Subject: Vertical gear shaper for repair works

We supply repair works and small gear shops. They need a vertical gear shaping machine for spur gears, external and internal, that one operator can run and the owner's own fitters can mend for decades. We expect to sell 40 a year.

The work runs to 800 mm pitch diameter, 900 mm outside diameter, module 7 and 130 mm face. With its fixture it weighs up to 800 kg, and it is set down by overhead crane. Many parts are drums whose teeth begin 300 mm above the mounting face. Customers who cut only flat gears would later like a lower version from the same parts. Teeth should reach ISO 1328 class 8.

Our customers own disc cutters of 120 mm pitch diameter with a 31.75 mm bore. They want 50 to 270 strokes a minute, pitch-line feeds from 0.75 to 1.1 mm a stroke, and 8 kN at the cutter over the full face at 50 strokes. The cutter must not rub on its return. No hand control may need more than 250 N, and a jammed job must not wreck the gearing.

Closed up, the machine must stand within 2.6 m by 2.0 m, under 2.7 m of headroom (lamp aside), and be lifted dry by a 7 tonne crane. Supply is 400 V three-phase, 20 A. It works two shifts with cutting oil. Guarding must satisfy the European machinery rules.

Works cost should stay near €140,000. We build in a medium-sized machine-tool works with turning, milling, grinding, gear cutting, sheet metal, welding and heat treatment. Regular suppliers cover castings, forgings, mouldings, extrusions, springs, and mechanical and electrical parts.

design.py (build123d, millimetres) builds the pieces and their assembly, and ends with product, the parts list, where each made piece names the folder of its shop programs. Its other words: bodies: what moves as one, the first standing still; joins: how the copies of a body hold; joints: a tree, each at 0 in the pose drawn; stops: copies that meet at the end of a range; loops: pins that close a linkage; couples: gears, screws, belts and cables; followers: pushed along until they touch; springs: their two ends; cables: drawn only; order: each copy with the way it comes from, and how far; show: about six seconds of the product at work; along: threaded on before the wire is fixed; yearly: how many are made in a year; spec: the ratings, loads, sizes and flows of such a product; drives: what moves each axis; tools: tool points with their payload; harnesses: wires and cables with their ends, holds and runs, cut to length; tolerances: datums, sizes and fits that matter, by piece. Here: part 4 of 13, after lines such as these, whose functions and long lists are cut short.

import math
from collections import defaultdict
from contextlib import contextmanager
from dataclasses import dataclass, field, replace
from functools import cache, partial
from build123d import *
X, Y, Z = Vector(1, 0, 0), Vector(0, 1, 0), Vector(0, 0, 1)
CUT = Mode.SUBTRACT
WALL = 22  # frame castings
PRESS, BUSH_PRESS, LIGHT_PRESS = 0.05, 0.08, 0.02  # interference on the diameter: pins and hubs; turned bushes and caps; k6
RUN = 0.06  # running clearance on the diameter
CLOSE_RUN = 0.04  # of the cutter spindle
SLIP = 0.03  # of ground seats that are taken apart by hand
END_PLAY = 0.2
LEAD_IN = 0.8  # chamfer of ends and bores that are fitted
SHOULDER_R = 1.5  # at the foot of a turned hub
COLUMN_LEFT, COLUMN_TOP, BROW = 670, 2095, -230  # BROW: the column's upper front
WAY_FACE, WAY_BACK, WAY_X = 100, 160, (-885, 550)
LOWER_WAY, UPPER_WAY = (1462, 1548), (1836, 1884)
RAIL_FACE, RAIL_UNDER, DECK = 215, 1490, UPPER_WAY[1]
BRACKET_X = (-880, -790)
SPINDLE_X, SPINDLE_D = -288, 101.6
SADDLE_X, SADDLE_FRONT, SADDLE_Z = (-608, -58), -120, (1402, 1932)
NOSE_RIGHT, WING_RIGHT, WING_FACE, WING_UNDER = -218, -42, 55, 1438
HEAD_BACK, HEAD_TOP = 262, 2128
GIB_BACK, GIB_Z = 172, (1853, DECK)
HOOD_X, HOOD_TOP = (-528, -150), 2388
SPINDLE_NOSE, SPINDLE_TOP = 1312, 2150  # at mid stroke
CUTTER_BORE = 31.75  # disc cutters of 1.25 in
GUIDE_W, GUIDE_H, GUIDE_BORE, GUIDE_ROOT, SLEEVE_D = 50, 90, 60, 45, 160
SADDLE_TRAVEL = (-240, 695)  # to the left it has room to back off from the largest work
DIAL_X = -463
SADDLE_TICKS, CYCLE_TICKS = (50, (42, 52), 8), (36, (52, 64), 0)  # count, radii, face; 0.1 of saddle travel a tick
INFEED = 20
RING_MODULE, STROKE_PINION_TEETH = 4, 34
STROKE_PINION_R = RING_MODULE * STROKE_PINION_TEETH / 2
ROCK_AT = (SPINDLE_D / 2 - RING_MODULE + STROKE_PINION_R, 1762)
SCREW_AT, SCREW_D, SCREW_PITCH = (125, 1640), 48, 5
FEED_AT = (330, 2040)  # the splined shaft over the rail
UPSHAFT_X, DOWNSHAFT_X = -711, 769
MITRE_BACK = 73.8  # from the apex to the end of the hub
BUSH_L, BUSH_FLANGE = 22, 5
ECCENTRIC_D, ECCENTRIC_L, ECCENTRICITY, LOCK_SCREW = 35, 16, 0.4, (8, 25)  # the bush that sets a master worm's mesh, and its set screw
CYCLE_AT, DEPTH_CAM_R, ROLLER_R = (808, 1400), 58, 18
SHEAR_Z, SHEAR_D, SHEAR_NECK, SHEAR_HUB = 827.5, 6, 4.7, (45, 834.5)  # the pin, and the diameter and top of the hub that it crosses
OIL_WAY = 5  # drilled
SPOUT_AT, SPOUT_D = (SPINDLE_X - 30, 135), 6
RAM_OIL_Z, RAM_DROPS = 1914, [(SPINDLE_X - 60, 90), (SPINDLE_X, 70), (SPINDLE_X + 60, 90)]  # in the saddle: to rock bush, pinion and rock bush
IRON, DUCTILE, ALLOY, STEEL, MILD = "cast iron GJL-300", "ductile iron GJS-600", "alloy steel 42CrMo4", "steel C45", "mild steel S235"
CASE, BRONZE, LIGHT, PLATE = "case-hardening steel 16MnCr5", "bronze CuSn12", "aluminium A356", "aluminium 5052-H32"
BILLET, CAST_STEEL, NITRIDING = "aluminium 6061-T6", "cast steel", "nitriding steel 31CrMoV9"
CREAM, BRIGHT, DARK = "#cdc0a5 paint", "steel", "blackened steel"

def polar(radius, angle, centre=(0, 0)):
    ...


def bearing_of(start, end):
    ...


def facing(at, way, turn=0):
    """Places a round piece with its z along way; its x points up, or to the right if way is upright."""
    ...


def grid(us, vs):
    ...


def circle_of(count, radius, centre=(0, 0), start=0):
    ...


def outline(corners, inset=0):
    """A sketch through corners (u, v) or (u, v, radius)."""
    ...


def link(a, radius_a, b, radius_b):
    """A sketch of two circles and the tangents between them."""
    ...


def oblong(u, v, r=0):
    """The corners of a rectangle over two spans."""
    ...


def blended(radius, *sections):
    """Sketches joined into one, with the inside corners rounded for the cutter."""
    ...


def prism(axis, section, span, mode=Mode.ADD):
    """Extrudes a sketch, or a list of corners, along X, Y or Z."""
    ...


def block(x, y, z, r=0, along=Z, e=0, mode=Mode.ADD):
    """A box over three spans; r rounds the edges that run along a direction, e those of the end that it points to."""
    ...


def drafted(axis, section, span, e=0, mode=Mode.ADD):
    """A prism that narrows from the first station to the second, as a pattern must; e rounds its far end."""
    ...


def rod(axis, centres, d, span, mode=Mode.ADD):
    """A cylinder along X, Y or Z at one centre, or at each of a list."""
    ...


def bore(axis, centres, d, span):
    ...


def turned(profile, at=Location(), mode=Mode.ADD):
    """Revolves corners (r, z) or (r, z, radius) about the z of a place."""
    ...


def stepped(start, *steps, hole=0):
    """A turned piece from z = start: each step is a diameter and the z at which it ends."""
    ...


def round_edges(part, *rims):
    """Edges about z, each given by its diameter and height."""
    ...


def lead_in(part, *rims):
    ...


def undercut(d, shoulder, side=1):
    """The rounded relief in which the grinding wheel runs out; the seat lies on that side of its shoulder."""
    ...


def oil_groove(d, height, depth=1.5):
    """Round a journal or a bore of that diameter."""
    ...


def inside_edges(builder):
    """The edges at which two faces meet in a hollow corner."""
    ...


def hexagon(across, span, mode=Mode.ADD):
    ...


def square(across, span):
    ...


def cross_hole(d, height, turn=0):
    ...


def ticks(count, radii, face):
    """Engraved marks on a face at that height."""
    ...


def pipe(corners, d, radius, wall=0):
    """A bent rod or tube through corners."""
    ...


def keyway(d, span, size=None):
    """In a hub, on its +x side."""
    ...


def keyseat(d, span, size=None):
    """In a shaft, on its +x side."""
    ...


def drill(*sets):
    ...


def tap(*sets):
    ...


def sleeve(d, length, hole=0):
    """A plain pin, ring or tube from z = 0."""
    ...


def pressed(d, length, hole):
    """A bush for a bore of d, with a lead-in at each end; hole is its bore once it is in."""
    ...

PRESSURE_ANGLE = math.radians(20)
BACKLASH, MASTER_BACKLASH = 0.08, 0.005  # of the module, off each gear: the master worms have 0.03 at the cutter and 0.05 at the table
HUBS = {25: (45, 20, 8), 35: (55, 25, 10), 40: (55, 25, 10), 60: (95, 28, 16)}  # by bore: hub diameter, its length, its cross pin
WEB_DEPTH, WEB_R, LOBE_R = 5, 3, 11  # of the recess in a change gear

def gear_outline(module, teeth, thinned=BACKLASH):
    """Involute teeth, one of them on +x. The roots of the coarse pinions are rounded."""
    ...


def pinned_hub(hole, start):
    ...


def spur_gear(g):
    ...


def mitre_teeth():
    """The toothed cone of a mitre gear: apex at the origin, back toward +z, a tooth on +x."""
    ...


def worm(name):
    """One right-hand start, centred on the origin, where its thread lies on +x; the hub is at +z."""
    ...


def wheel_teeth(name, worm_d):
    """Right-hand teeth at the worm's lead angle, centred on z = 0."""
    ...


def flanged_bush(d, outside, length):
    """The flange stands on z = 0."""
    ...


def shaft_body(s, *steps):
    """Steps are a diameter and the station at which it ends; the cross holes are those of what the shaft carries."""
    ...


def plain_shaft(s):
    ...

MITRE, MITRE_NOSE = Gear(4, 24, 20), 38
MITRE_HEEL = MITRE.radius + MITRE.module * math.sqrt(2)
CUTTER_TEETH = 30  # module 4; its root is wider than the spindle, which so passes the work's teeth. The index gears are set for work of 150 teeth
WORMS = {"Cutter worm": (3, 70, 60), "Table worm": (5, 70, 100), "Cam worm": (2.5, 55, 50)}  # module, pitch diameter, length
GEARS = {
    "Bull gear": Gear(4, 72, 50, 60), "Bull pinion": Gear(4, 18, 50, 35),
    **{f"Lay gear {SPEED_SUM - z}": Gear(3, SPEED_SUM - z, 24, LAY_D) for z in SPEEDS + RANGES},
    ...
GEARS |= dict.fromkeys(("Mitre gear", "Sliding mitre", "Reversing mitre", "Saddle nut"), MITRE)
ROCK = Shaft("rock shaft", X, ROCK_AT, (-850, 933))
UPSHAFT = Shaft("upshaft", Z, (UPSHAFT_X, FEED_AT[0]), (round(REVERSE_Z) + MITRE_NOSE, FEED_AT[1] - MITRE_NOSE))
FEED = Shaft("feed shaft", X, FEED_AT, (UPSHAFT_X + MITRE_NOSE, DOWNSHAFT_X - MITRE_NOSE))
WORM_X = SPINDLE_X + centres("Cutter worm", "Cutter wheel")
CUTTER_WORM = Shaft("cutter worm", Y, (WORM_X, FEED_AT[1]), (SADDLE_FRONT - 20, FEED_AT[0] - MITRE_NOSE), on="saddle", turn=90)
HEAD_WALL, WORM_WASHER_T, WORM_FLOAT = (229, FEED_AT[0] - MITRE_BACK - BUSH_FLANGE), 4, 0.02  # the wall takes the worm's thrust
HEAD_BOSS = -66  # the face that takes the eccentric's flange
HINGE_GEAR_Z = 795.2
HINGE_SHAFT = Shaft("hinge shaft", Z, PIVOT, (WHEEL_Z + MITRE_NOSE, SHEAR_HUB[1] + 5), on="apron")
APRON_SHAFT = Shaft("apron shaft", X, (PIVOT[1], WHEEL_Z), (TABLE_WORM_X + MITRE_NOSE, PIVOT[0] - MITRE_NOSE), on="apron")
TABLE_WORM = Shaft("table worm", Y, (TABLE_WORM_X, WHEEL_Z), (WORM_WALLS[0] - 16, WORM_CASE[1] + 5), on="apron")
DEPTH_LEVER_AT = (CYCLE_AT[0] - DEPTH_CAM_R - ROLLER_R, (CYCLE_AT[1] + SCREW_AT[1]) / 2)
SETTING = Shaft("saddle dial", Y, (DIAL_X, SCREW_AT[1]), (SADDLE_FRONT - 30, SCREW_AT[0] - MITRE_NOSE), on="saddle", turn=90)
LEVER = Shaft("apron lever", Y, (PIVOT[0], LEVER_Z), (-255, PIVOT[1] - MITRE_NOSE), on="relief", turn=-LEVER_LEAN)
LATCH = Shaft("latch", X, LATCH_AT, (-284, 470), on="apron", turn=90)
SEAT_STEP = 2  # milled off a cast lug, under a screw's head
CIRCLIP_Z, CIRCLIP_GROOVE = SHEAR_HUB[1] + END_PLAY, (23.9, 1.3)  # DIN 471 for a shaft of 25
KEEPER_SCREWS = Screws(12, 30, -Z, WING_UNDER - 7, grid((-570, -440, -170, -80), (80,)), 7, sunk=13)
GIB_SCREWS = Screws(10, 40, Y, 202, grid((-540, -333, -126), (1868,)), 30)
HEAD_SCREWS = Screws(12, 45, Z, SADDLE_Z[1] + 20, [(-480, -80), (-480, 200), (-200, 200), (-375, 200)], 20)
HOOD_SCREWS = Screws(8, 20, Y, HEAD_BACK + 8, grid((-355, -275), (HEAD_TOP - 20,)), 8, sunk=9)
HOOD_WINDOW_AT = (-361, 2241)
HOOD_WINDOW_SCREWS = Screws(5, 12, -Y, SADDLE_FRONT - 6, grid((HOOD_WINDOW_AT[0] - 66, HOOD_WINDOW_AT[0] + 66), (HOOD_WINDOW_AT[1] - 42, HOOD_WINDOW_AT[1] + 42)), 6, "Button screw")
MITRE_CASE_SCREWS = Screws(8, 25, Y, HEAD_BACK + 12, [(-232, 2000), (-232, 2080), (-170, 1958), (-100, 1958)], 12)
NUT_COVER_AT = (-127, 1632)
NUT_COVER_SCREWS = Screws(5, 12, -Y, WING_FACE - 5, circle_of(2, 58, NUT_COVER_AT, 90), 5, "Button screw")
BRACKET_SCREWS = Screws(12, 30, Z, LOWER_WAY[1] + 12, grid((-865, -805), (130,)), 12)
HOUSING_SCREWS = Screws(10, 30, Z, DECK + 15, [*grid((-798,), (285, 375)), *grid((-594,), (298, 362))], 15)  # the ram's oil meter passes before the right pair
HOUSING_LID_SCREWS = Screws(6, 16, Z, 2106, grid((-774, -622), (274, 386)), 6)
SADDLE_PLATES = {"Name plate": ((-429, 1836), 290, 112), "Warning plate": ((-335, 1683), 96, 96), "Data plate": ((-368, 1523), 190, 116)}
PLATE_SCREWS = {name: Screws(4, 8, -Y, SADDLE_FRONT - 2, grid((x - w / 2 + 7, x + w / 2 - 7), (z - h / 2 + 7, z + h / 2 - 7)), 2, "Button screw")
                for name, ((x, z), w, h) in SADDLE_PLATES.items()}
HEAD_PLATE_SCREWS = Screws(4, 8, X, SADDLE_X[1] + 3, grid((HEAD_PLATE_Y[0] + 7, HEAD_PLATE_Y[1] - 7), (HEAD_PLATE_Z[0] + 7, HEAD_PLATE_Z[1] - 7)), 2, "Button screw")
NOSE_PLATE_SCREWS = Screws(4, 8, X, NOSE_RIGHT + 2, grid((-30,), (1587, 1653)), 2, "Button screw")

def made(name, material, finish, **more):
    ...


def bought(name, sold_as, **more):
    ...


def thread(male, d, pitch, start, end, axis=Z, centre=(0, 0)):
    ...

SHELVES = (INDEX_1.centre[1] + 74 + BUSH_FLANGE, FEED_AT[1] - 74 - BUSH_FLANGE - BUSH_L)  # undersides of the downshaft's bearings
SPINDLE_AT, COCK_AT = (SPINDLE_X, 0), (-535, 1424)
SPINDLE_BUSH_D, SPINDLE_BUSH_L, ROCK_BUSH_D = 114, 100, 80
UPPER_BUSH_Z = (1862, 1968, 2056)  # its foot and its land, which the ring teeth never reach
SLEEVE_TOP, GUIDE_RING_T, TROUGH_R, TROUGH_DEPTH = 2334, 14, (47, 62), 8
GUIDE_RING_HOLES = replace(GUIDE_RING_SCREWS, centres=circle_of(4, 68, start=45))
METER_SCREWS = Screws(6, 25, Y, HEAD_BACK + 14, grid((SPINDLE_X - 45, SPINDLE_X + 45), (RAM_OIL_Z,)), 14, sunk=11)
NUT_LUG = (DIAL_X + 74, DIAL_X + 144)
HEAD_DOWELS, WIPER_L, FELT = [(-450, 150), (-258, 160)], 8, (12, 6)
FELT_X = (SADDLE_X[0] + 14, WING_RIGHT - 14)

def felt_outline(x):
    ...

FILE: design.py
@made("Saddle", IRON, CREAM)
def make_saddle():
    (left, right), (bottom, top), brow = SADDLE_X, SADDLE_Z, 1822
    with BuildPart() as saddle:
        prism(Y, [(left, bottom), (NOSE_RIGHT, bottom), (NOSE_RIGHT, brow, 45), (right, brow), (right, top), (left, top)], (SADDLE_FRONT, WAY_FACE))
        fillet([e for e in saddle.edges().group_by(Axis.Y)[0] if NOSE_RIGHT - 1 < e.center().X < right - 1], 55)
        prism(Z, [(left, SADDLE_FRONT, 22), (right, SADDLE_FRONT), (right, HEAD_BACK), (left, HEAD_BACK)], SADDLE_Z, Mode.INTERSECT)
        fillet([e for e in saddle.edges().group_by(Axis.Z)[0] if e.center().Y < WAY_FACE - 1], 12)
        with BuildPart(mode=CUT):  # the brow's corner is rounded all ways
            block((right - 28, right + 5), (SADDLE_FRONT - 5, WAY_FACE), (brow - 5, top))
            with BuildPart(mode=CUT) as corner:
                prism(X, [(SADDLE_FRONT, brow, 55), (HEAD_BACK, brow), (HEAD_BACK, top), (SADDLE_FRONT, top)], (NOSE_RIGHT, right))
                fillet(corner.edges().filter_by(GeomType.CIRCLE).sort_by(Axis.X)[-1], 28)
        rod(Z, SPINDLE_AT, 136, (bottom, bottom + 14))
        with BuildPart() as wing:
            prism(X, [(WING_FACE, WING_UNDER), (WAY_FACE, WING_UNDER), (WAY_FACE, top), (WING_FACE - 14, top), (WING_FACE - 14, 1732, 20), (WING_FACE, 1707, 20)],
                  (NOSE_RIGHT - 10, WING_RIGHT))
            fillet(wing.edges().group_by(Axis.X)[-1].sort_by(Axis.Y)[0], 12)
            prism(Y, [(WING_RIGHT, 1850), (WING_RIGHT, top), (right - 4, top)], (0, WAY_FACE), CUT)
        with BuildPart():  # the blend from nose to wing
            block((NOSE_RIGHT - 5, NOSE_RIGHT + 16), (WING_FACE - 16, WING_FACE + 5), (WING_UNDER, 1730))
            bore(Z, (NOSE_RIGHT + 16, WING_FACE - 16), 32, SADDLE_Z)
        prism(X, [(90, DECK), (GIB_BACK, DECK), (GIB_BACK, GIB_Z[0]), (202, GIB_Z[0]), (202, DECK + 1), (HEAD_BACK, DECK + 1), (HEAD_BACK, top), (90, top)], SADDLE_X)  # over the upper way
        block((left, WING_RIGHT), (58, WAY_FACE), (bottom, WING_UNDER), mode=CUT)
        with BuildPart(mode=CUT):
            block((left + WALL, -316), (SADDLE_FRONT + WALL, 30), (1450, top - 35), 20, Y)
            bore(Z, SPINDLE_AT, SPINDLE_BUSH_D + 2 * WALL, SADDLE_Z)
            for z in ((1470, 1560), (1720, 1830)):
                block((-540, -395), (20, WAY_FACE), (max(z[0], LOWER_WAY[1] - 30), z[1]), 15, Y)
            bore(Y, SETTING.centre, 64, (SADDLE_FRONT, WAY_FACE))
        block((-203, right - WALL), (SADDLE_FRONT + WALL, 68), (brow + WALL, top + 40), 33, X, mode=CUT)  # the worm's oil well
        block((left, BRACKET_X[1] + BUSH_FLANGE - SADDLE_TRAVEL[0]), (WING_FACE, WAY_FACE), (LOWER_WAY[1] + 2, UPPER_WAY[0]), mode=CUT)  # takes the end bracket
        bore(X, SCREW_AT, 110, (-560, -280))
        prism(Y, link((DIAL_X - 85, SCREW_AT[1]), 54, SETTING.centre, 54), (46, WAY_FACE), CUT)
        block(NUT_LUG, (60, 173), (SCREW_AT[1] - 48, SCREW_AT[1] + 48), 25, X)
        for x in (SPINDLE_X - 80, SPINDLE_X + 40):
            block((x, x + 40), (60, ROCK_AT[0] + 58), (ROCK_AT[1] - 58, ROCK_AT[1] + 58), 38, X)
        bore(X, ROCK_AT, 2 * STROKE_PINION_R + 12, (SPINDLE_X - 40, SPINDLE_X + 40))
        bore(X, ROCK_AT, ROCK_BUSH_D, (left, WING_RIGHT))
        for span in ((left, SPINDLE_X - 80), (SPINDLE_X + 80, WING_RIGHT)):
            bore(X, ROCK_AT, ROCK_BUSH_D + 2, span)
        bore(X, SCREW_AT, 70, NUT_LUG)
        bore(Y, SETTING.centre, 35, (SADDLE_FRONT, 46))
        bore(Y, SETTING.centre, 46, (SADDLE_FRONT, SADDLE_FRONT + 4))
        bore(Y, NUT_COVER_AT, 96, (WING_FACE, WAY_FACE))
        bore(Y, COCK_AT, 14, (SADDLE_FRONT, 60))
        bore(Y, COCK_AT, 16, (42, 58))
        bore(Y, COCK_AT, 20, (SADDLE_FRONT, SADDLE_FRONT + 18))
        bore(Z, SPINDLE_AT, SPINDLE_BUSH_D, SADDLE_Z)
        rod(Y, (-572, 1697), 30, (SADDLE_FRONT - 8, SADDLE_FRONT))
        block((DIAL_X - 12, DIAL_X + 12), (SADDLE_FRONT - 3, SADDLE_FRONT), (1696, 1710))  # the dial's index
        for x in FELT_X:
            prism(Y, felt_outline(x), (WAY_FACE - FELT[1], WAY_FACE), CUT)
        bore(Z, HEAD_DOWELS, 12, (top - 15, top))
        for x, y in (*RAM_DROPS, SPOUT_AT):  # the head closes the upright oil ways
            bore(Y, (x, RAM_OIL_Z), OIL_WAY - 1, (y, HEAD_BACK))
        bore(Z, RAM_DROPS, OIL_WAY, (ROCK_AT[1], top))
        bore(Z, SPOUT_AT, OIL_WAY, (RAM_OIL_Z - 5, top))
        tap(KEEPER_SCREWS, HEAD_SCREWS, METER_SCREWS, NUT_COVER_SCREWS, NOSE_PLATE_SCREWS, *PLATE_SCREWS.values())
        drill(GIB_SCREWS)
    return saddle.part


@made("Gib", IRON, BRIGHT)
def make_gib():
    with BuildPart() as gib:
        block(SADDLE_X, (WAY_BACK + RUN, GIB_BACK), GIB_Z)
        tap(GIB_SCREWS)
    return gib.part


@made("Keeper", STEEL, CREAM)
def make_keeper():
    under = LOWER_WAY[0] - RUN
    with BuildPart() as keeper:
        prism(X, [(60, WING_UNDER - 20), (185, WING_UNDER - 20), (185, 1485), (WAY_BACK + RUN, 1485), (WAY_BACK + RUN, under), (WAY_FACE + 1, under),
                  (WAY_FACE + 1, WING_UNDER), (60, WING_UNDER)], (-600, -60))
        block((COCK_AT[0] - 13, COCK_AT[0] + 13), (60, 185), (WING_UNDER - 20, COCK_AT[1] + 12), mode=CUT)
        drill(KEEPER_SCREWS)
    return keeper.part


@bought("Way wiper", "oil felt wiper 12 x 6 x 86", material="felt", finish="#8a8578 plastic", grams=2)
def make_way_wiper():
    with BuildPart() as felt:
        prism(Y, felt_outline(0), (WAY_FACE - FELT[1], WAY_FACE))
    return felt.part


@bought("Spindle wiper", "rod wiper 101.6 x 114 x 8, metal case, nbr", material="NBR rubber", finish="black rubber", grams=40)
def make_spindle_wiper():
    return sleeve(SPINDLE_BUSH_D, WIPER_L, SPINDLE_D)


def oil_cup(top):
    """The mouth of a spindle bush gathers the oil that runs down the spindle."""
    turned([(0, top - 10), (SPINDLE_D / 2, top - 10), (SPINDLE_D / 2 + 3.5, top), (0, top)], mode=CUT)


@made("Spindle bush", BRONZE, "bronze")
def make_spindle_bush():
    """Closes the foot of the saddle's bore, so that the oil from the ring teeth stands on it."""
    blank = pressed(SPINDLE_BUSH_D, SPINDLE_BUSH_L, SPINDLE_D + CLOSE_RUN)
    with BuildPart() as bush:
        add(blank)
        oil_cup(SPINDLE_BUSH_L)
        oil_groove(SPINDLE_D, SPINDLE_BUSH_L / 2)
    return bush.part


@made("Upper spindle bush", BRONZE, "bronze")
def make_upper_spindle_bush():
    """Pressed into the saddle, it stands up inside the guide sleeve. The ring teeth run clear in its foot."""
    foot, land, top = UPPER_BUSH_Z
    with BuildPart() as bush:
        stepped(foot, (SPINDLE_BUSH_D + BUSH_PRESS, SADDLE_Z[1]), (SPINDLE_BUSH_D + 6, top), hole=SPINDLE_D + CLOSE_RUN)
        lead_in(bush, (SPINDLE_BUSH_D + BUSH_PRESS, foot))
        turned([(0, foot), (SPINDLE_D / 2 + 1, foot), (SPINDLE_D / 2 + 1, land - 3), (SPINDLE_D / 2, land), (0, land)], mode=CUT)
        oil_cup(top)
        oil_groove(SPINDLE_D, (land + top) / 2)
    return bush.part


@made("Cutter spindle", NITRIDING, BRIGHT, threads=[thread(True, 24, 3, -12, -33), thread(True, 24, 3, SPINDLE_TOP - SPINDLE_NOSE + GUIDE_H - 2, SPINDLE_TOP - SPINDLE_NOSE + GUIDE_H + 32)])
def make_cutter_spindle():
    """z = 0 is the face that the cutter seats on; the spigot takes disc cutters of 1.25 in bore."""
    length, pitch, r = SPINDLE_TOP - SPINDLE_NOSE, math.pi * RING_MODULE, SPINDLE_D / 2
    mouth, floor = (pitch / 4 + BACKLASH * RING_MODULE / 2 + depth * RING_MODULE * math.tan(PRESSURE_ANGLE) for depth in (1, -1.25))
    rings = [corner for k in range(-9, 9) for z in [ROCK_AT[1] - SPINDLE_NOSE + (k + 0.5) * pitch]
             for corner in ((r, z - mouth), (r - 2.25 * RING_MODULE, z - floor), (r - 2.25 * RING_MODULE, z + floor), (r, z + mouth))]
    with BuildPart() as spindle:
        turned([(0, 0), (r - 1, 0), (r, 1), *rings, (r, length - 1), (r - 1, length), (0, length)])
        stepped(-33, (24, -11), (CUTTER_BORE - SLIP, 0))
        stepped(length, (GUIDE_BORE - SLIP, length + GUIDE_H - 2), (24, length + GUIDE_H + 32))
        undercut(CUTTER_BORE - SLIP, 0, -1)
        undercut(GUIDE_BORE - SLIP, length)
        keyseat(GUIDE_BORE, (length + 10, length + 60))
    return spindle.part


CUTTER_T, CUTTER_RIM, CUTTER_RECESS = 35, RING_MODULE * (CUTTER_TEETH / 2 + 1) + 1, 28
CUTTER_RAKE = [(CUTTER_RIM, -CUTTER_T), (CUTTER_RECESS, (CUTTER_RIM - CUTTER_RECESS) * math.tan(math.radians(5)) - CUTTER_T)]


@bought("Cutter", "gear shaper cutter DIN 1826, deep counterbore, module 4, 30 teeth, bore 31.75, hardened, flanks ground to class A", material="high-speed steel M2", finish=BRIGHT, grams=2300)
def make_cutter():
    """A deep counterbore disc cutter: the teeth taper back for clearance, and the dished face gives 5 degrees of rake."""
    edge = gear_outline(RING_MODULE, CUTTER_TEETH).face()
    with BuildPart() as cutter:
        loft([edge.moved(Pos(0, 0, -CUTTER_T)), edge.scale(0.94)], ruled=True)
        turned([(0, -CUTTER_T), *CUTTER_RAKE, (CUTTER_RECESS, -12, 1), (CUTTER_BORE / 2, -12), (CUTTER_BORE / 2, 0), (0, 0)], mode=CUT)
    return cutter.part


@made("Guide", ALLOY, BRIGHT)
def make_guide(stock=0):
    """The straight guide, for spur teeth; a groove at the root of each flank lets the grinding wheel run out."""
    flank = (GUIDE_W - RUN) / 2
    with BuildPart() as guide:
        stepped(0, (146, GUIDE_H))
        block((-flank - stock, flank + stock), (-80, 80), (0, GUIDE_H), mode=Mode.INTERSECT)
        stepped(0, (100, GUIDE_H))
        bore(Z, grid((-flank - 1, flank + 1), (-GUIDE_ROOT, GUIDE_ROOT)), 5, (0, GUIDE_H))
        bore(Z, (0, 0), GUIDE_BORE - 2 * stock, (0, GUIDE_H))
        keyway(GUIDE_BORE, (0, GUIDE_H))
    return guide.part


@made("Guide washer", STEEL, DARK)
def make_guide_washer():
    return sleeve(80, 8, 25)


@made("Guide sleeve", DUCTILE, BRIGHT)
def make_guide_sleeve():
    seat, low = FEED_AT[1] - 18 - SADDLE_Z[1], SPINDLE_TOP - SADDLE_Z[1] - 84
    with BuildPart() as guide:
        stepped(0, (178, 10), (SLEEVE_D - RUN, seat), (150 + PRESS, seat + 36), (149, SLEEVE_TOP - SADDLE_Z[1]), hole=104)
        bore(Z, (0, 0), SPINDLE_BUSH_D + 8, (0, UPPER_BUSH_Z[2] + 2 - SADDLE_Z[1]))
        tap(replace(GUIDE_RING_HOLES, seat=GUIDE_RING_HOLES.seat - SADDLE_Z[1]))
        block((-GUIDE_W / 2, GUIDE_W / 2), (-80, 80), (low, 500), mode=CUT)
        keyseat(150, (seat + 2, seat + 34))
    return guide.part


@made("Guide ring", STEEL, DARK)
def make_guide_ring():
    """Ties the sleeve's two halves. Its trough turns under the oil spout, and drips onto the guide's four flanks."""
    with BuildPart() as ring:
        stepped(0, (149, GUIDE_RING_T), hole=86)
        turned([*((r, GUIDE_RING_T - TROUGH_DEPTH, WEB_R) for r in TROUGH_R), *((r, GUIDE_RING_T) for r in reversed(TROUGH_R))], mode=CUT)
        bore(Z, grid((1 - GUIDE_W / 2, GUIDE_W / 2 - 1), (-50, 50)), 3, (0, GUIDE_RING_T))
        drill(replace(GUIDE_RING_HOLES, seat=GUIDE_RING_T))
    return ring.part


SPOUT_MOUTH = polar(sum(TROUGH_R) / 2, bearing_of(SPINDLE_AT, SPOUT_AT), SPINDLE_AT)
SPOUT = [(*SPOUT_AT, SADDLE_Z[1]), (*SPOUT_AT, HOOD_TOP - 14), (*SPOUT_MOUTH, SLEEVE_TOP + GUIDE_RING_T + 13)], SPOUT_D, 18, 1


@made("Oil spout", "copper", "copper")
def make_oil_spout():
    with BuildPart() as spout:
        pipe(*SPOUT)
    return spout.part


METER_SIZE = (128, 24, 25)


@bought("Ram oil meter", "progressive oil metering block, 4 outlets in its sole, 0.1 cm3 each", material=MILD, finish="zinc steel", grams=550)
def make_ram_oil_meter():
    with BuildPart() as meter:
        slab((SPINDLE_X, RAM_OIL_Z), *METER_SIZE[:2], (HEAD_BACK, HEAD_BACK + METER_SIZE[2]), 2)
        bore(Y, [(x, RAM_OIL_Z) for x, _ in (*RAM_DROPS, SPOUT_AT)], OIL_WAY - 1, (HEAD_BACK, HEAD_BACK + 8))
        drill(METER_SCREWS)
    return meter.part


@made("Cutter wheel", BRONZE, "bronze")
def make_cutter_wheel():
    with BuildPart() as wheel:
        wheel_teeth("Cutter wheel", WORMS["Cutter worm"][1])
        bore(Z, (0, 0), 150, (-20, 20))
        keyway(150, (-20, 20))
    return wheel.part


@made("Head", IRON, CREAM)
def make_head():
    across, front, floor = (SADDLE_X[0] - 1, SADDLE_X[1] + 1), SADDLE_FRONT, SADDLE_Z[1]
    with BuildPart() as head:
        block(across, (front, HEAD_BACK), (floor, HEAD_TOP - 12), 28, Z, 24)
        block(HOOD_X, (front, HEAD_BACK), (floor, HEAD_TOP), 16)
        block((across[0] - 3, across[1] + 3), (front - 4, HEAD_BACK), (floor, floor + 16), 30, Z, 3)
        rod(Y, (-324, 2040), 132, (front - 5, front))
        rod(Y, (-538, 2040), 84, (front - 5, front))
        fillet(head.edges().filter_by(GeomType.CIRCLE).group_by(Axis.Y)[0], 3)
        block((-202, -88), (front - 2, front), (1958, 2092), 6, Y)
        with BuildPart(mode=CUT):
            block((across[0] + 20, across[1] - 20), (front + 10, HEAD_WALL[0]), (floor + 20, HEAD_TOP - 28), 12, Z, 10)
            block((HOOD_X[0] + 20, HOOD_X[1] - 20), (front + 10, HEAD_WALL[0]), (floor + 20, HEAD_TOP), 12)
            bore(Z, SPINDLE_AT, 200, (floor, FEED_AT[1] - 18 - END_PLAY))
            bore(Y, CUTTER_WORM.centre, 64, (front, HEAD_BOSS))
            block((WORM_X, across[1]), (front, HEAD_BOSS), (FEED_AT[1] - 14, FEED_AT[1] + 14), mode=CUT)
        bore(Z, SPINDLE_AT, SLEEVE_D, (floor, FEED_AT[1]))
        bore(Z, SPINDLE_AT, 180, (floor, floor + 10 + END_PLAY))
        bore(Y, eccentric_seat(CUTTER_WORM), ECCENTRIC_D, (front - 2, HEAD_BOSS))
        for d, start in ((LOCK_SCREW[0], WORM_X), (10, WORM_X + 42)):  # under the head's plate
            bore(X, (HEAD_BOSS - ECCENTRIC_L / 2, eccentric_seat(CUTTER_WORM)[1]), d, (start, across[1]))
        bore(Z, SPOUT_AT, SPOUT_D + 0.1, (floor, floor + 20))
        bore(Y, CUTTER_WORM.centre, 35, (HEAD_WALL[0], HEAD_BACK))
        bore(Y, CUTTER_WORM.centre, 47, (front - 2, front + 11))
        bore(Y, CUTTER_WORM.centre, 60, (HEAD_WALL[1], HEAD_BACK))
        bore(Z, HEAD_DOWELS, 12, (floor, floor + 20))
        drill(HEAD_SCREWS)
        tap(HOOD_SCREWS, MITRE_CASE_SCREWS, HEAD_PLATE_SCREWS)
    return head.part


def around(at, width, height):
    return (at[0] - width / 2, at[0] + width / 2), (at[1] - height / 2, at[1] + height / 2)


def slab(at, width, height, y, r=0, mode=Mode.ADD):
    """A block that is centred on a point of the front view."""
    x, z = around(at, width, height)
    block(x, y, z, r, Y, mode=mode)


@made("Hood", LIGHT, CREAM)
def make_hood():
    with BuildPart() as hood:
        block(HOOD_X, (SADDLE_FRONT, HEAD_BACK), (HEAD_TOP, HOOD_TOP - 10), 16)
        block((HOOD_X[0] - 2, HOOD_X[1] + 2), (SADDLE_FRONT - 2, HEAD_BACK + 2), (HOOD_TOP - 14, HOOD_TOP), 18, Z, 7)
        block((-367, -263), (HEAD_BACK, HEAD_BACK + 17), (HEAD_TOP - 36, HEAD_TOP + 30), 10, Y)
        block((HOOD_X[0] + 8, HOOD_X[1] - 8), (SADDLE_FRONT + 8, HEAD_BACK - 8), (HEAD_TOP, HOOD_TOP - 8), 8, Z, 4, CUT)
        slab(HOOD_WINDOW_AT, 132, 58, (SADDLE_FRONT, SADDLE_FRONT + 8), 14, CUT)
        drill(HOOD_SCREWS)
        tap(HOOD_WINDOW_SCREWS)
    return hood.part


@made("Hood window frame", MILD, CREAM)
def make_hood_window_frame():
    with BuildPart() as frame:
        slab(HOOD_WINDOW_AT, 158, 106, (SADDLE_FRONT - 6, SADDLE_FRONT - 3), 8)
        slab(HOOD_WINDOW_AT, 132, 58, (SADDLE_FRONT - 6, SADDLE_FRONT - 3), 14, CUT)
        drill(HOOD_WINDOW_SCREWS)
    return frame.part


@made("Hood window", "acrylic", "clear")
def make_hood_window():
    with BuildPart() as pane:
        slab(HOOD_WINDOW_AT, 156, 104, (SADDLE_FRONT - 3, SADDLE_FRONT), 8)
        drill(HOOD_WINDOW_SCREWS)
    return pane.part


def saddle_plate(name):
    with BuildPart() as plate:
        slab(*SADDLE_PLATES[name], (SADDLE_FRONT - 2, SADDLE_FRONT), 4)
        drill(PLATE_SCREWS[name])
    return plate.part


@made("Name plate", PLATE, "#b8463f paint")
def make_name_plate():
    return saddle_plate("Name plate")


@made("Warning plate", PLATE, "#e0294a paint")
def make_warning_plate():
    return saddle_plate("Warning plate")


@made("Data plate", PLATE, "aluminium")
def make_data_plate():
    return saddle_plate("Data plate")


MITRE_CASE_SKIN = [(-70, 67, 60), (68, 67, 30), (92, 47, 14), (110, 47, 6), (112, 5, 0)]  # along the feed shaft from the worm's axis, radius, rounding
MITRE_CASE_ROOM = [(-58, 57, 50), (60, 57, 14), (76, 43, 4)]


def barrel(profile):
    """Round about the feed shaft, and drawn from there to the head's back."""
    y, z = FEED_AT
    with BuildPart(mode=Mode.PRIVATE) as body:
        drafted(Y, [(WORM_X + x, z + side * r, corner) for side in (-1, 1) for x, r, corner in profile[::-side]], (HEAD_BACK, y))
        half = split(body.faces().sort_by(Axis.Y)[-1], Plane.XY.offset(z), mode=Mode.PRIVATE)
        revolve(half.faces(), Axis((0, y, z), -X), 180)
    return body.part


def mitre_case_room():
    return barrel(MITRE_CASE_ROOM)


def mitre_case_casting():
    lugs = oblong((-246, -160), (1985, 2095), 14), oblong((-184, -86), (1944, 2010), 14)
    with BuildPart(mode=Mode.PRIVATE) as case:
        add(barrel(MITRE_CASE_SKIN))
        for lug in lugs:
            drafted(Y, lug, (HEAD_BACK, MITRE_CASE_SCREWS.seat + SEAT_STEP))
        fillet(inside_edges(case), 3)
        add(mitre_case_room(), mode=CUT)
    return case.part


@made("Mitre case", IRON, CREAM)
def make_mitre_case():
    with BuildPart() as case:
        add(mitre_case_casting())
        bore(X, FEED_AT, 56, (WORM_X, WORM_X + 112))
        bore(X, FEED_AT, 78, (WORM_X + 106, WORM_X + 113))
        bore(X, FEED_AT, 41, (WORM_X - 70, WORM_X))
        for x, z in (((-250, -223), (1980, 2100)), ((-190, -80), (1940, 1967))):
            block(x, MITRE_CASE_SCREWS.span(0, -SEAT_STEP), z, mode=CUT)
        drill(MITRE_CASE_SCREWS)
    return case.part


@made("Sliding mitre", ALLOY, BRIGHT, threads=[thread(True, 55, 2, 106.2, 118)])
def make_sliding_mitre():
    with BuildPart() as gear:
        add(mitre_teeth())
        stepped(53, (70, MITRE_BACK), (56 - RUN, 106.2), (55, 118))
        fillet(round_edges(gear, (70, MITRE_HEEL)), SHOULDER_R)
        undercut(56 - RUN, MITRE_BACK)
        bore(Z, (0, 0), 40, (0, 118))
        block((15.3, 22), (-5.98, 5.98), (MITRE_NOSE, 118))  # its key
    return gear.part


def ring_nut(d, outside, width):
    with BuildPart() as nut:
        stepped(0, (outside, width), hole=d)
        with Locations((0, 0, width / 2)), PolarLocations(outside / 2, 4):
            Box(6, 7, width, mode=CUT)
    return nut.part


@bought("Mitre lock nut", "shaft nut KM11, M55x2", material=STEEL, finish=DARK, grams=160, threads=[thread(False, 55, 2, 0, 11)])
def make_mitre_lock_nut():
    return ring_nut(55, 75, 11)


@bought("Saddle lock nut", "shaft nut KM13, M65x2", material=STEEL, finish=DARK, grams=200, threads=[thread(False, 65, 2, 0, 12)])
def make_saddle_lock_nut():
    return ring_nut(65, 85, 12)


@made("Saddle nut", "bronze CuAl10", "bronze", threads=[thread(False, SCREW_D, SCREW_PITCH, 60, 157), thread(True, 65, 2, 144.2, 157)])
def make_saddle_nut():
    with BuildPart() as nut:
        add(mitre_teeth())
        stepped(53, (82, MITRE_BACK), (70 - RUN, 144.2), (65, 157))
        bore(Z, (0, 0), SCREW_D, (0, 157))
        bore(Z, (0, 0), SCREW_D + 2, (0, 60))
    return nut.part


@made("Saddle dial", STEEL, BRIGHT)
def make_saddle_dial():
    with BuildPart() as dial:
        turned([(12.5, 0), (52, 0), (52, 8), (36, 8), (30, 12), (22.5, 12), (22.5, 25), (12.5, 25)])
        ticks(*SADDLE_TICKS)
        cross_hole(8, 18)
    return dial.part


@made("Setting shaft", STEEL, DARK)
def make_setting_shaft():
    with BuildPart() as shaft:
        shaft_body(SETTING)
        square(16, (-20, 0))
    return shaft.part


@made("Cutter worm shaft", STEEL, DARK)
def make_cutter_worm_shaft():
    with BuildPart() as shaft:
        shaft_body(CUTTER_WORM, (12, SADDLE_FRONT - 2), (25 - RUN, CUTTER_WORM.span[1]))
        square(16, (0, 18))
    return shaft.part


@bought("Worm seal", "rotary shaft seal 25 x 47 x 7, type A, nbr", material="NBR rubber", finish="black rubber", grams=18)
def make_worm_seal():
    return sleeve(47, 7, 25 - RUN)


@made("Rock bush", BRONZE, "bronze")
def make_rock_bush():
    """Carries the rock shaft at each side of the stroke pinion. The groove round it leads the oil to its holes."""
    blank = pressed(ROCK_BUSH_D, 40, 70)
    with BuildPart() as bush:
        add(blank)
        oil_groove(ROCK_BUSH_D, 20)
        cross_hole(OIL_WAY, 20)
    return bush.part


PINION_W, THROAT_W, THROAT_R = 80 - 2 * END_PLAY, 32, SPINDLE_D / 2 + 0.5


def throat_gap(offset):
    """A tooth gap on +x, so far from the pinion's middle: its profile is shifted out by as much as the spindle's rings fall back there."""
    shift, base = THROAT_R - math.sqrt(THROAT_R**2 - offset**2), STROKE_PINION_R * math.cos(PRESSURE_ANGLE)
    root, rim = STROKE_PINION_R - 1.25 * RING_MODULE + shift, STROKE_PINION_R + RING_MODULE + 1
    half = (math.pi / 2 + BACKLASH - 2 * shift / RING_MODULE * math.tan(PRESSURE_ANGLE)) / STROKE_PINION_TEETH - math.tan(PRESSURE_ANGLE) + PRESSURE_ANGLE
    radii = [root + 1 + (rim - root - 1) * k / 5 for k in range(6)]
    side = [(r, math.degrees(half + roll - math.atan(roll))) for r in radii for roll in [math.sqrt((r / base) ** 2 - 1)]]
    with BuildLine(mode=Mode.PRIVATE) as gap:
        for hand in (-1, 1):
            Spline(*[polar(r, hand * a) for r, a in side])
        ThreePointArc(polar(side[0][0], -side[0][1]), (root - 0.5, 0), polar(*side[0]))
        Line(polar(rim, -side[-1][1]), polar(*side[-1]))
    return Wire(gap.edges()).moved(Pos(0, 0, PINION_W / 2 + offset))


@made("Stroke pinion", CASE, BRIGHT)
def make_stroke_pinion(stock=0):
    """Throated like a worm wheel, so that a tooth bears on 22 of a ring's arc: 1,300 MPa at the full cut."""
    width = (-stock, PINION_W + stock)
    gap = Solid.make_loft([throat_gap((THROAT_W + 1) * k / 4) for k in range(-2, 3)])
    with BuildPart() as pinion:
        stepped(width[0], (100, (PINION_W - THROAT_W) / 2), (2 * (STROKE_PINION_R + RING_MODULE), (PINION_W + THROAT_W) / 2), (100, width[1]), hole=70)
        add([gap.rotate(Axis.Z, (k + 0.5) * 360 / STROKE_PINION_TEETH) for k in range(STROKE_PINION_TEETH)], mode=CUT)
        for x in ((30.8, 38), (-38, -30.8)):  # its two keys
            block(x, (-9.98, 9.98), width)
    return pinion.part


ELBOW = [(0, 0, -15), (0, 0, 42), (0, -70, 42)], 20, 30, 3


@made("Coolant elbow", MILD, CREAM, threads=[thread(True, 20, 1.5, 0, -15), thread(True, 20, 1.5, -58, -70, Y, (0, 42))])
def make_coolant_elbow():
    with BuildPart() as elbow:
        pipe(*ELBOW)
    return elbow.part


@bought("Coolant cock", "ball valve DN15 with lever", material="brass CW617N", finish="brass", grams=220, threads=[thread(False, 20, 1.5, -45, -31), thread(False, 20, 1.5, 45, 31)])
def make_coolant_cock():
    with BuildPart() as cock:
        hexagon(30, (-45, 45))
        stepped(-24, (38, 24))
        rod(X, (0, 0), 20, (0, 28))
        bore(Z, (0, 0), 14, (-45, 45))
        for span in ((-45, -31), (31, 45)):
            bore(Z, (0, 0), 20, span)
        bore(X, (0, 0), 10.1, (0, 28))
        Sphere(13.05, mode=CUT)
    return cock.part


@bought("Cock lever", "ball valve DN15 with lever", material=MILD, finish="#d9b54a paint", grams=70)
def make_cock_lever():
    with BuildPart() as lever:
        Sphere(13)
        rod(X, (0, 0), 10, (0, 32))
        bore(Z, (0, 0), 14, (-20, 20))
        prism(Y, [(28.2, 10), (32, 10), (32, -18), (42, -32), (42, -115), (36, -115), (36, -32), (28.2, -20)], (-9, 9))
    return lever.part


@made("Coolant nipple", "brass C360", "brass", threads=[thread(True, 20, 1.5, 0, -12), thread(False, 20, 1.5, 56, 42)])
def make_coolant_nipple():
    with BuildPart() as nipple:
        stepped(-12, (20, 0), (24, 38))
        hexagon(27, (38, 56))
        bore(Z, (0, 0), 14, (-12, 56))
        bore(Z, (0, 0), 18.5, (39, 56))
        bore(Z, (0, 0), 20, (42, 56))
    return nipple.part


COCK = facing((COCK_AT[0] + 103, SADDLE_FRONT - 42, COCK_AT[1]), X)
NOZZLE_ROOT, CUT_X = (COCK * Pos(0, 0, 101)).position, SPINDLE_X + RING_MODULE * (CUTTER_TEETH / 2 + 1)  # CUT_X: where the cutter meets external work
NOZZLE_PATH = [NOZZLE_ROOT, Vector(CUT_X, NOZZLE_ROOT.Y, NOZZLE_ROOT.Z), Vector(CUT_X, NOZZLE_ROOT.Y, 1342), Vector(CUT_X, -112, 1322)]
NOZZLE_AIM, NOZZLE_TIP, NOZZLE_LINK = (NOZZLE_PATH[-1] - NOZZLE_PATH[-2]).normalized(), 30, 21


@bought("Coolant nozzle", "ball-jointed coolant hose, 1/2 in, with a round nozzle", material="acetal (POM)", finish="#f0623a plastic", grams=70,
        threads=[thread(True, 20, 1.5, NOZZLE_ROOT.X, NOZZLE_ROOT.X - 12, X, (NOZZLE_ROOT.Y, NOZZLE_ROOT.Z))])
def make_coolant_nozzle():
    """Bent so that its jet meets the cutter's edge in the middle of the stroke."""
    path = Wire(FilletPolyline(*NOZZLE_PATH, radius=45).edges())
    with BuildPart() as nozzle:
        pipe(NOZZLE_PATH, 19, 45)
        with Locations(*[path @ (along / path.length) for along in range(NOZZLE_LINK, int(path.length), NOZZLE_LINK)]):
            Sphere(13)
        turned([(0, -12), (10, -12), (10, 0), (13, 0), (13, 8), (0, 8)], facing(NOZZLE_ROOT, X))
        turned([(0, -2), (12, -2), (12, 8), (7.5, NOZZLE_TIP), (0, NOZZLE_TIP)], facing(NOZZLE_PATH[-1], NOZZLE_AIM))
        with BuildPart(mode=CUT):
            pipe([NOZZLE_ROOT - X * 12, *NOZZLE_PATH[1:-1], NOZZLE_PATH[-1] + NOZZLE_AIM * NOZZLE_TIP], 12, 45)
    return nozzle.part


# Shafts along the rail
@made("Rock shaft", ALLOY, BRIGHT)
def make_rock_shaft():
    with BuildPart() as shaft:
        shaft_body(ROCK, (60 - RUN, BRACKET_X[1] + BUSH_FLANGE + END_PLAY), (70 - RUN, COLUMN_LEFT - END_PLAY), (60 - RUN, ROCK.span[1]))
        for x in ((30.5, 40), (-40, -30.5)):
            block(x, (-10.02, 10.02), ROCK.local(SPINDLE_X + SADDLE_TRAVEL[0] - 70, COLUMN_LEFT + 12), 10, X, mode=CUT)
    return shaft.part


@made("Feed shaft", STEEL, BRIGHT)
def make_feed_shaft():
    with BuildPart() as shaft:
        shaft_body(FEED, (25 - RUN, -609.8), (40 - RUN, COLUMN_LEFT - BUSH_FLANGE - END_PLAY), (25 - RUN, FEED.span[1]))
        block((15, 25), (-6.02, 6.02), FEED.local(WORM_X + SADDLE_TRAVEL[0] + 4, COLUMN_LEFT + 8), 6, X, mode=CUT)
    return shaft.part


SCREW_START, SCREW_PIN_X, THRUST_X = -862, -825, DEPTH_LEVER_AT[0] + ROLLER_R
SCREW_THREAD = (BRACKET_X[1] + INFEED + 3, COLUMN_LEFT - 5)


@made("Lead screw", STEEL, DARK, threads=[thread(True, SCREW_D, SCREW_PITCH, *SCREW_THREAD), thread(True, 24, 3, THRUST_X, THRUST_X + 60)])
def make_lead_screw():
    """z is the machine's x. It doesn't turn: the depth cam draws it along."""
    with BuildPart() as screw:
        stepped(SCREW_START, (30 - RUN, SCREW_THREAD[0]), (SCREW_D, SCREW_THREAD[1]), (30 - RUN, THRUST_X), (24, THRUST_X + 60))
        prism(Y, link((0, SCREW_PIN_X), 5.03, (0, SCREW_PIN_X + INFEED), 5.03), (-20, 20), CUT)
    return screw.part


@made("Thrust collar", STEEL, DARK, threads=[thread(False, 24, 3, 0, 20)])
def make_thrust_collar():
    with BuildPart() as collar:
        stepped(0, (70, 12))
        hexagon(55, (12, 20))
        Hole(12)
    return collar.part

@made("End bracket", IRON, CREAM)
def make_end_bracket():
    head, foot = ((62, 178), (1604, 1826)), ((104, 175), (LOWER_WAY[1], BRACKET_SCREWS.seat))
    with BuildPart() as bracket:
        block(BRACKET_X, *head, 30, -X, 12)
        block(BRACKET_X, *foot)
        prism(X, blended(10.5, oblong(*head, 30), oblong((115, 137), (LOWER_WAY[1], 1610)), oblong(*foot)), (-850, -820))
        bore(X, ROCK_AT, 76, (ROCK.span[0] - 3, BRACKET_X[1]))
        bore(X, SCREW_AT, 30, BRACKET_X)
        bore(Y, (SCREW_PIN_X, SCREW_AT[1]), 10, head[0])
        turned([(0, 0), (10.5, 0), (10.5, -6), (0, -12.3)], on_rear((SCREW_PIN_X, SCREW_AT[1]), head[0][1]), CUT)  # the pin is driven out from behind
        drill(BRACKET_SCREWS)
    return bracket.part


HOUSING_TOP = 2100
HOUSING_ROOM = (-766, UPSHAFT_X + 74 + BUSH_FLANGE), (276, 384), (SHELVES[1] + BUSH_L, HOUSING_TOP)


HOUSING_X, HOUSING_Y = (-786, -608), (262, 398)
HOUSING_FOOT = (-815, -578), HOUSING_Y
HOUSING_SEAT, HOUSING_CAP_D, HOUSING_PLUG_AT = -780, 42, (FEED_AT[0] - 3, FEED_AT[1] - 64)  # the mitre's cross pin is driven through the plug's hole


def mitre_housing_foot_room():
    with BuildPart(mode=Mode.PRIVATE) as room:
        drafted(Z, oblong((-768, -628), (280, 380), 14), (DECK, SHELVES[1]), 5)
    return room.part


def mitre_housing_casting():
    with BuildPart(mode=Mode.PRIVATE) as housing:
        drafted(Z, oblong(HOUSING_X, HOUSING_Y, 14), (DECK, HOUSING_TOP))
        prism(Z, outline(oblong(*HOUSING_FOOT, 10), -10), (DECK, DECK + 15))
        fillet(inside_edges(housing), 3)
        drafted(Z, oblong(*HOUSING_FOOT, 10), (DECK, HOUSING_TOP), mode=Mode.INTERSECT)
        block(*HOUSING_ROOM, 12, -Z, 4, CUT)
        add(mitre_housing_foot_room(), mode=CUT)
    return housing.part


@made("Mitre housing", IRON, CREAM)
def make_mitre_housing():
    with BuildPart() as housing:
        add(mitre_housing_casting())
        bore(X, FEED_AT, 35, HOUSING_X)
        for at, d, spot_face in ((FEED_AT, HOUSING_CAP_D, 72), (HOUSING_PLUG_AT, 20, 40)):
            bore(X, at, spot_face, (HOUSING_X[0], HOUSING_SEAT))
            bore(X, at, d, (HOUSING_SEAT, HOUSING_ROOM[0][0]))
        bore(Z, UPSHAFT.centre, 35, (DECK, 1970))
        drill(HOUSING_SCREWS)
        tap(HOUSING_LID_SCREWS)
    return housing.part


@made("Housing cap", MILD, CREAM)
def make_housing_cap():
    with BuildPart() as cap:
        stepped(-14, (HOUSING_CAP_D + BUSH_PRESS, 0), (70, 26))
        fillet(cap.edges().sort_by(Axis.Z)[-1], 4)
        lead_in(cap, (HOUSING_CAP_D + BUSH_PRESS, -14))
    return cap.part


@made("Housing lid", MILD, CREAM)
def make_housing_lid():
    with BuildPart() as lid:
        block((-782, -610), (264, 396), (HOUSING_TOP, HOUSING_TOP + 6), 10)
        drill(HOUSING_LID_SCREWS)
    return lid.part


# Bushes, collars and plain gearing
@made("Bush 25", BRONZE, "bronze")
def make_bush_25():
    return flanged_bush(25, 35, BUSH_L - 6)


@made("Bush 60", BRONZE, "bronze")
def make_bush_60():
    return flanged_bush(60, 76, 40)


def eccentric_seat(shaft):
    """Lies over the worm's axis, so that turning the bush moves the worm toward its wheel."""
    return shaft.centre[0], shaft.centre[1] + ECCENTRICITY


@made("Worm eccentric", BRONZE, "bronze")
def make_worm_eccentric():
    """The bearing next to a master worm. It is turned by its notches, 0.03 of backlash for 10 degrees, and locked by a set screw."""
    with BuildPart() as bush:
        stepped(-ECCENTRIC_L, (ECCENTRIC_D - SLIP, 0), (50, BUSH_FLANGE))
        lead_in(bush, (ECCENTRIC_D - SLIP, -ECCENTRIC_L))
        bore(Z, (-ECCENTRICITY, 0), 25, (-ECCENTRIC_L, BUSH_FLANGE))
        bore(Z, circle_of(6, 25.5), 8, (0, BUSH_FLANGE))
    return bush.part


@made("Worm thrust washer", BRONZE, "bronze")
def make_worm_thrust_washer():
    """Lapped at assembly to the cutter worm's end float."""
    return sleeve(45, WORM_WASHER_T, 25.2)


@made("Collar", STEEL, DARK)
def make_collar():
    with BuildPart() as collar:
        pinned_hub(25, 0)
    return collar.part


@made("Crank collar", STEEL, DARK)
def make_crank_collar():
    """With the bull gear, it locates the crankshaft both ways."""
    with BuildPart() as collar:
        pinned_hub(60, 0)
    return collar.part


@made("Mitre gear", ALLOY, BRIGHT)
def make_mitre_gear():
    with BuildPart() as gear:
        add(mitre_teeth())
        stepped(50, (HUBS[25][0], 55))
        pinned_hub(25, MITRE_BACK - HUBS[25][1])
        fillet(round_edges(gear, (HUBS[25][0], MITRE_HEEL)), SHOULDER_R)
    return gear.part


@made("Bull gear", ALLOY, BRIGHT)
def make_bull_gear():
    return spur_gear(GEARS["Bull gear"])


@made("Bull pinion", ALLOY, BRIGHT)
def make_bull_pinion():
    return spur_gear(GEARS["Bull pinion"])


@made("Lay gear 39", ALLOY, BRIGHT)
def make_lay_gear_39():
    return spur_gear(GEARS["Lay gear 39"])


@made("Lay gear 36", ALLOY, BRIGHT)
def make_lay_gear_36():
    return spur_gear(GEARS["Lay gear 36"])


@made("Lay gear 47", ALLOY, BRIGHT)
def make_lay_gear_47():
    return spur_gear(GEARS["Lay gear 47"])


@made("Lay gear 22", ALLOY, BRIGHT)
def make_lay_gear_22():
    return spur_gear(GEARS["Lay gear 22"])


@made("Lay gear 34", ALLOY, BRIGHT)
def make_lay_gear_34():
    return spur_gear(GEARS["Lay gear 34"])


@made("Speed slider 33", ALLOY, BRIGHT)
def make_speed_slider_33():
    return spur_gear(GEARS["Speed slider 33"])


@made("Speed slider 25", ALLOY, BRIGHT)
def make_speed_slider_25():
    return spur_gear(GEARS["Speed slider 25"])


@made("Speed ring 36", ALLOY, BRIGHT)
def make_speed_ring_36():
    return spur_gear(GEARS["Speed ring 36"])


@made("Speed ring 50", ALLOY, BRIGHT)
def make_speed_ring_50():
    return spur_gear(GEARS["Speed ring 50"])


@made("Speed ring 38", ALLOY, BRIGHT)
def make_speed_ring_38():
    return spur_gear(GEARS["Speed ring 38"])


@made("Take-off pinion", ALLOY, BRIGHT)
def make_take_off_pinion():
    return spur_gear(GEARS["Take-off pinion"])


@made("Take-off wheel", ALLOY, BRIGHT)
def make_take_off_wheel():
    return spur_gear(GEARS["Take-off wheel"])


@made("Idler pinion", ALLOY, BRIGHT)
def make_idler_pinion():
    return spur_gear(GEARS["Idler pinion"])


@made("Feed wheel", ALLOY, BRIGHT)
def make_feed_wheel():
    return spur_gear(GEARS["Feed wheel"])


@made("Pick-off gear 96", ALLOY, DARK)
def make_pick_off_gear_96():
    return spur_gear(GEARS["Pick-off gear 96"])


@made("Pick-off gear 72", ALLOY, DARK)
def make_pick_off_gear_72():
    return spur_gear(GEARS["Pick-off gear 72"])


@made("Feed slider 25", ALLOY, BRIGHT)
def make_feed_slider_25():
    return spur_gear(GEARS["Feed slider 25"])


@made("Feed slider 42", ALLOY, BRIGHT)
def make_feed_slider_42():
    return spur_gear(GEARS["Feed slider 42"])


@made("Feed ring 33", ALLOY, BRIGHT)
def make_feed_ring_33():
    return spur_gear(GEARS["Feed ring 33"])


@made("Feed ring 48", ALLOY, BRIGHT)
def make_feed_ring_48():
    return spur_gear(GEARS["Feed ring 48"])


@made("Feed gear 55", ALLOY, BRIGHT)
def make_feed_gear_55():
    return spur_gear(GEARS["Feed gear 55"])


@made("Feed gear 47", ALLOY, BRIGHT)
def make_feed_gear_47():
    return spur_gear(GEARS["Feed gear 47"])


@made("Feed gear 66", ALLOY, BRIGHT)
def make_feed_gear_66():
    return spur_gear(GEARS["Feed gear 66"])


@made("Feed gear 60", ALLOY, BRIGHT)
def make_feed_gear_60():
    return spur_gear(GEARS["Feed gear 60"])


@made("Index gear 48", ALLOY, DARK)
def make_index_gear_48():
    return spur_gear(GEARS["Index gear 48"])


@made("Index gear 72", ALLOY, DARK)
def make_index_gear_72():
    return spur_gear(GEARS["Index gear 72"])


@made("Index gear 36", ALLOY, DARK)
def make_index_gear_36():
    return spur_gear(GEARS["Index gear 36"])


@made("Index gear 60", ALLOY, DARK)
def make_index_gear_60():
    return spur_gear(GEARS["Index gear 60"])


@made("Cam pinion", ALLOY, BRIGHT)
def make_cam_pinion():
    """Its key is one with it, and enters a slot in the shaft's end."""
    g = GEARS["Cam pinion"]
    with BuildPart() as pinion:
        prism(Z, gear_outline(g.module, g.teeth), (0, g.face))
        bore(Z, (0, 0), g.bore, (0, g.face))
        block((9.3, 14), (-2.98, 2.98), (0, g.face))
    return pinion.part


@made("Cam gear", ALLOY, BRIGHT)
def make_cam_gear():
    return spur_gear(GEARS["Cam gear"])


@made("Shear gear", BRONZE, "bronze")
def make_shear_gear():
    """Runs free on the hinge shaft, and drives it only through the shear pin."""
    g = GEARS["Shear gear"]
    blank = spur_gear(g)
    with BuildPart() as gear:
        add(blank)
        stepped(g.face - LEAD_IN, (SHEAR_HUB[0], SHEAR_HUB[1] - HINGE_GEAR_Z), hole=g.bore)
        cross_hole(SHEAR_D + 0.1, SHEAR_Z - HINGE_GEAR_Z, 90)
    return gear.part


@bought("Shaft circlip", "shaft circlip DIN 471 25 x 1.2, groove 23.9 x 1.3", material="spring steel", finish=DARK, grams=2)
def make_shaft_circlip():
    """Carries the hinge shaft on its gear when the pin has parted."""
    inner = CIRCLIP_GROOVE[0] / 2
    with BuildPart() as ring:
        with BuildSketch():
            with Locations((0, 0.6)):
                Circle(inner + 2.4)
            with Locations((0, -inner)):
                RectangleRounded(12.2, 8, 1.5)
                Rectangle(4.2, 10, mode=CUT)
            Circle(inner, mode=CUT)
            with Locations(*grid((-4.1, 4.1), (-13.8,))):
                Circle(1, mode=CUT)
        extrude(amount=1.2)
    return ring.part


@made("Shear pin", "brass C360", "brass")
def make_shear_pin():
    """Its necks part at 90 N m, and so spare the table's worm wheel when the work jams. A new one drives the stubs out, from the front."""
    d, half = SHEAR_D + LIGHT_PRESS, SHEAR_HUB[0] / 2
    with BuildPart() as pin:
        stepped(-half, (d, -14.5), (SHEAR_NECK, -10.5), (d, 10.5), (SHEAR_NECK, 14.5), (d, half))
    return pin.part


@made("Hinge gear", ALLOY, BRIGHT)
def make_hinge_gear():
    return spur_gear(GEARS["Hinge gear"])


@made("Rock pinion", ALLOY, BRIGHT)
def make_rock_pinion():
    return spur_gear(GEARS["Rock pinion"])


@made("Cutter worm", NITRIDING, BRIGHT)
def make_cutter_worm():
    return worm("Cutter worm")


@made("Table worm", NITRIDING, BRIGHT)
def make_table_worm():
    return worm("Table worm")


@made("Cam worm", CASE, BRIGHT)
def make_cam_worm():
    return worm("Cam worm")


@made("Hinge shaft", STEEL, BRIGHT)
def make_hinge_shaft():
    with BuildPart() as shaft:
        shaft_body(HINGE_SHAFT)
        cross_hole(SHEAR_D, *HINGE_SHAFT.local(SHEAR_Z), 90)
        turned(oblong((CIRCLIP_GROOVE[0] / 2, 13), HINGE_SHAFT.local(CIRCLIP_Z, CIRCLIP_Z + CIRCLIP_GROOVE[1])), mode=CUT)
    return shaft.part


@made("Apron shaft", STEEL, BRIGHT)
def make_apron_shaft():
    return plain_shaft(APRON_SHAFT)


@made("Table worm shaft", STEEL, BRIGHT)
def make_table_worm_shaft():
    return plain_shaft(TABLE_WORM)


@made("Lever shaft", STEEL, BRIGHT)
def make_lever_shaft():
    return plain_shaft(LEVER)


@made("Latch rod", STEEL, BRIGHT)
def make_latch_rod():
    return plain_shaft(LATCH)
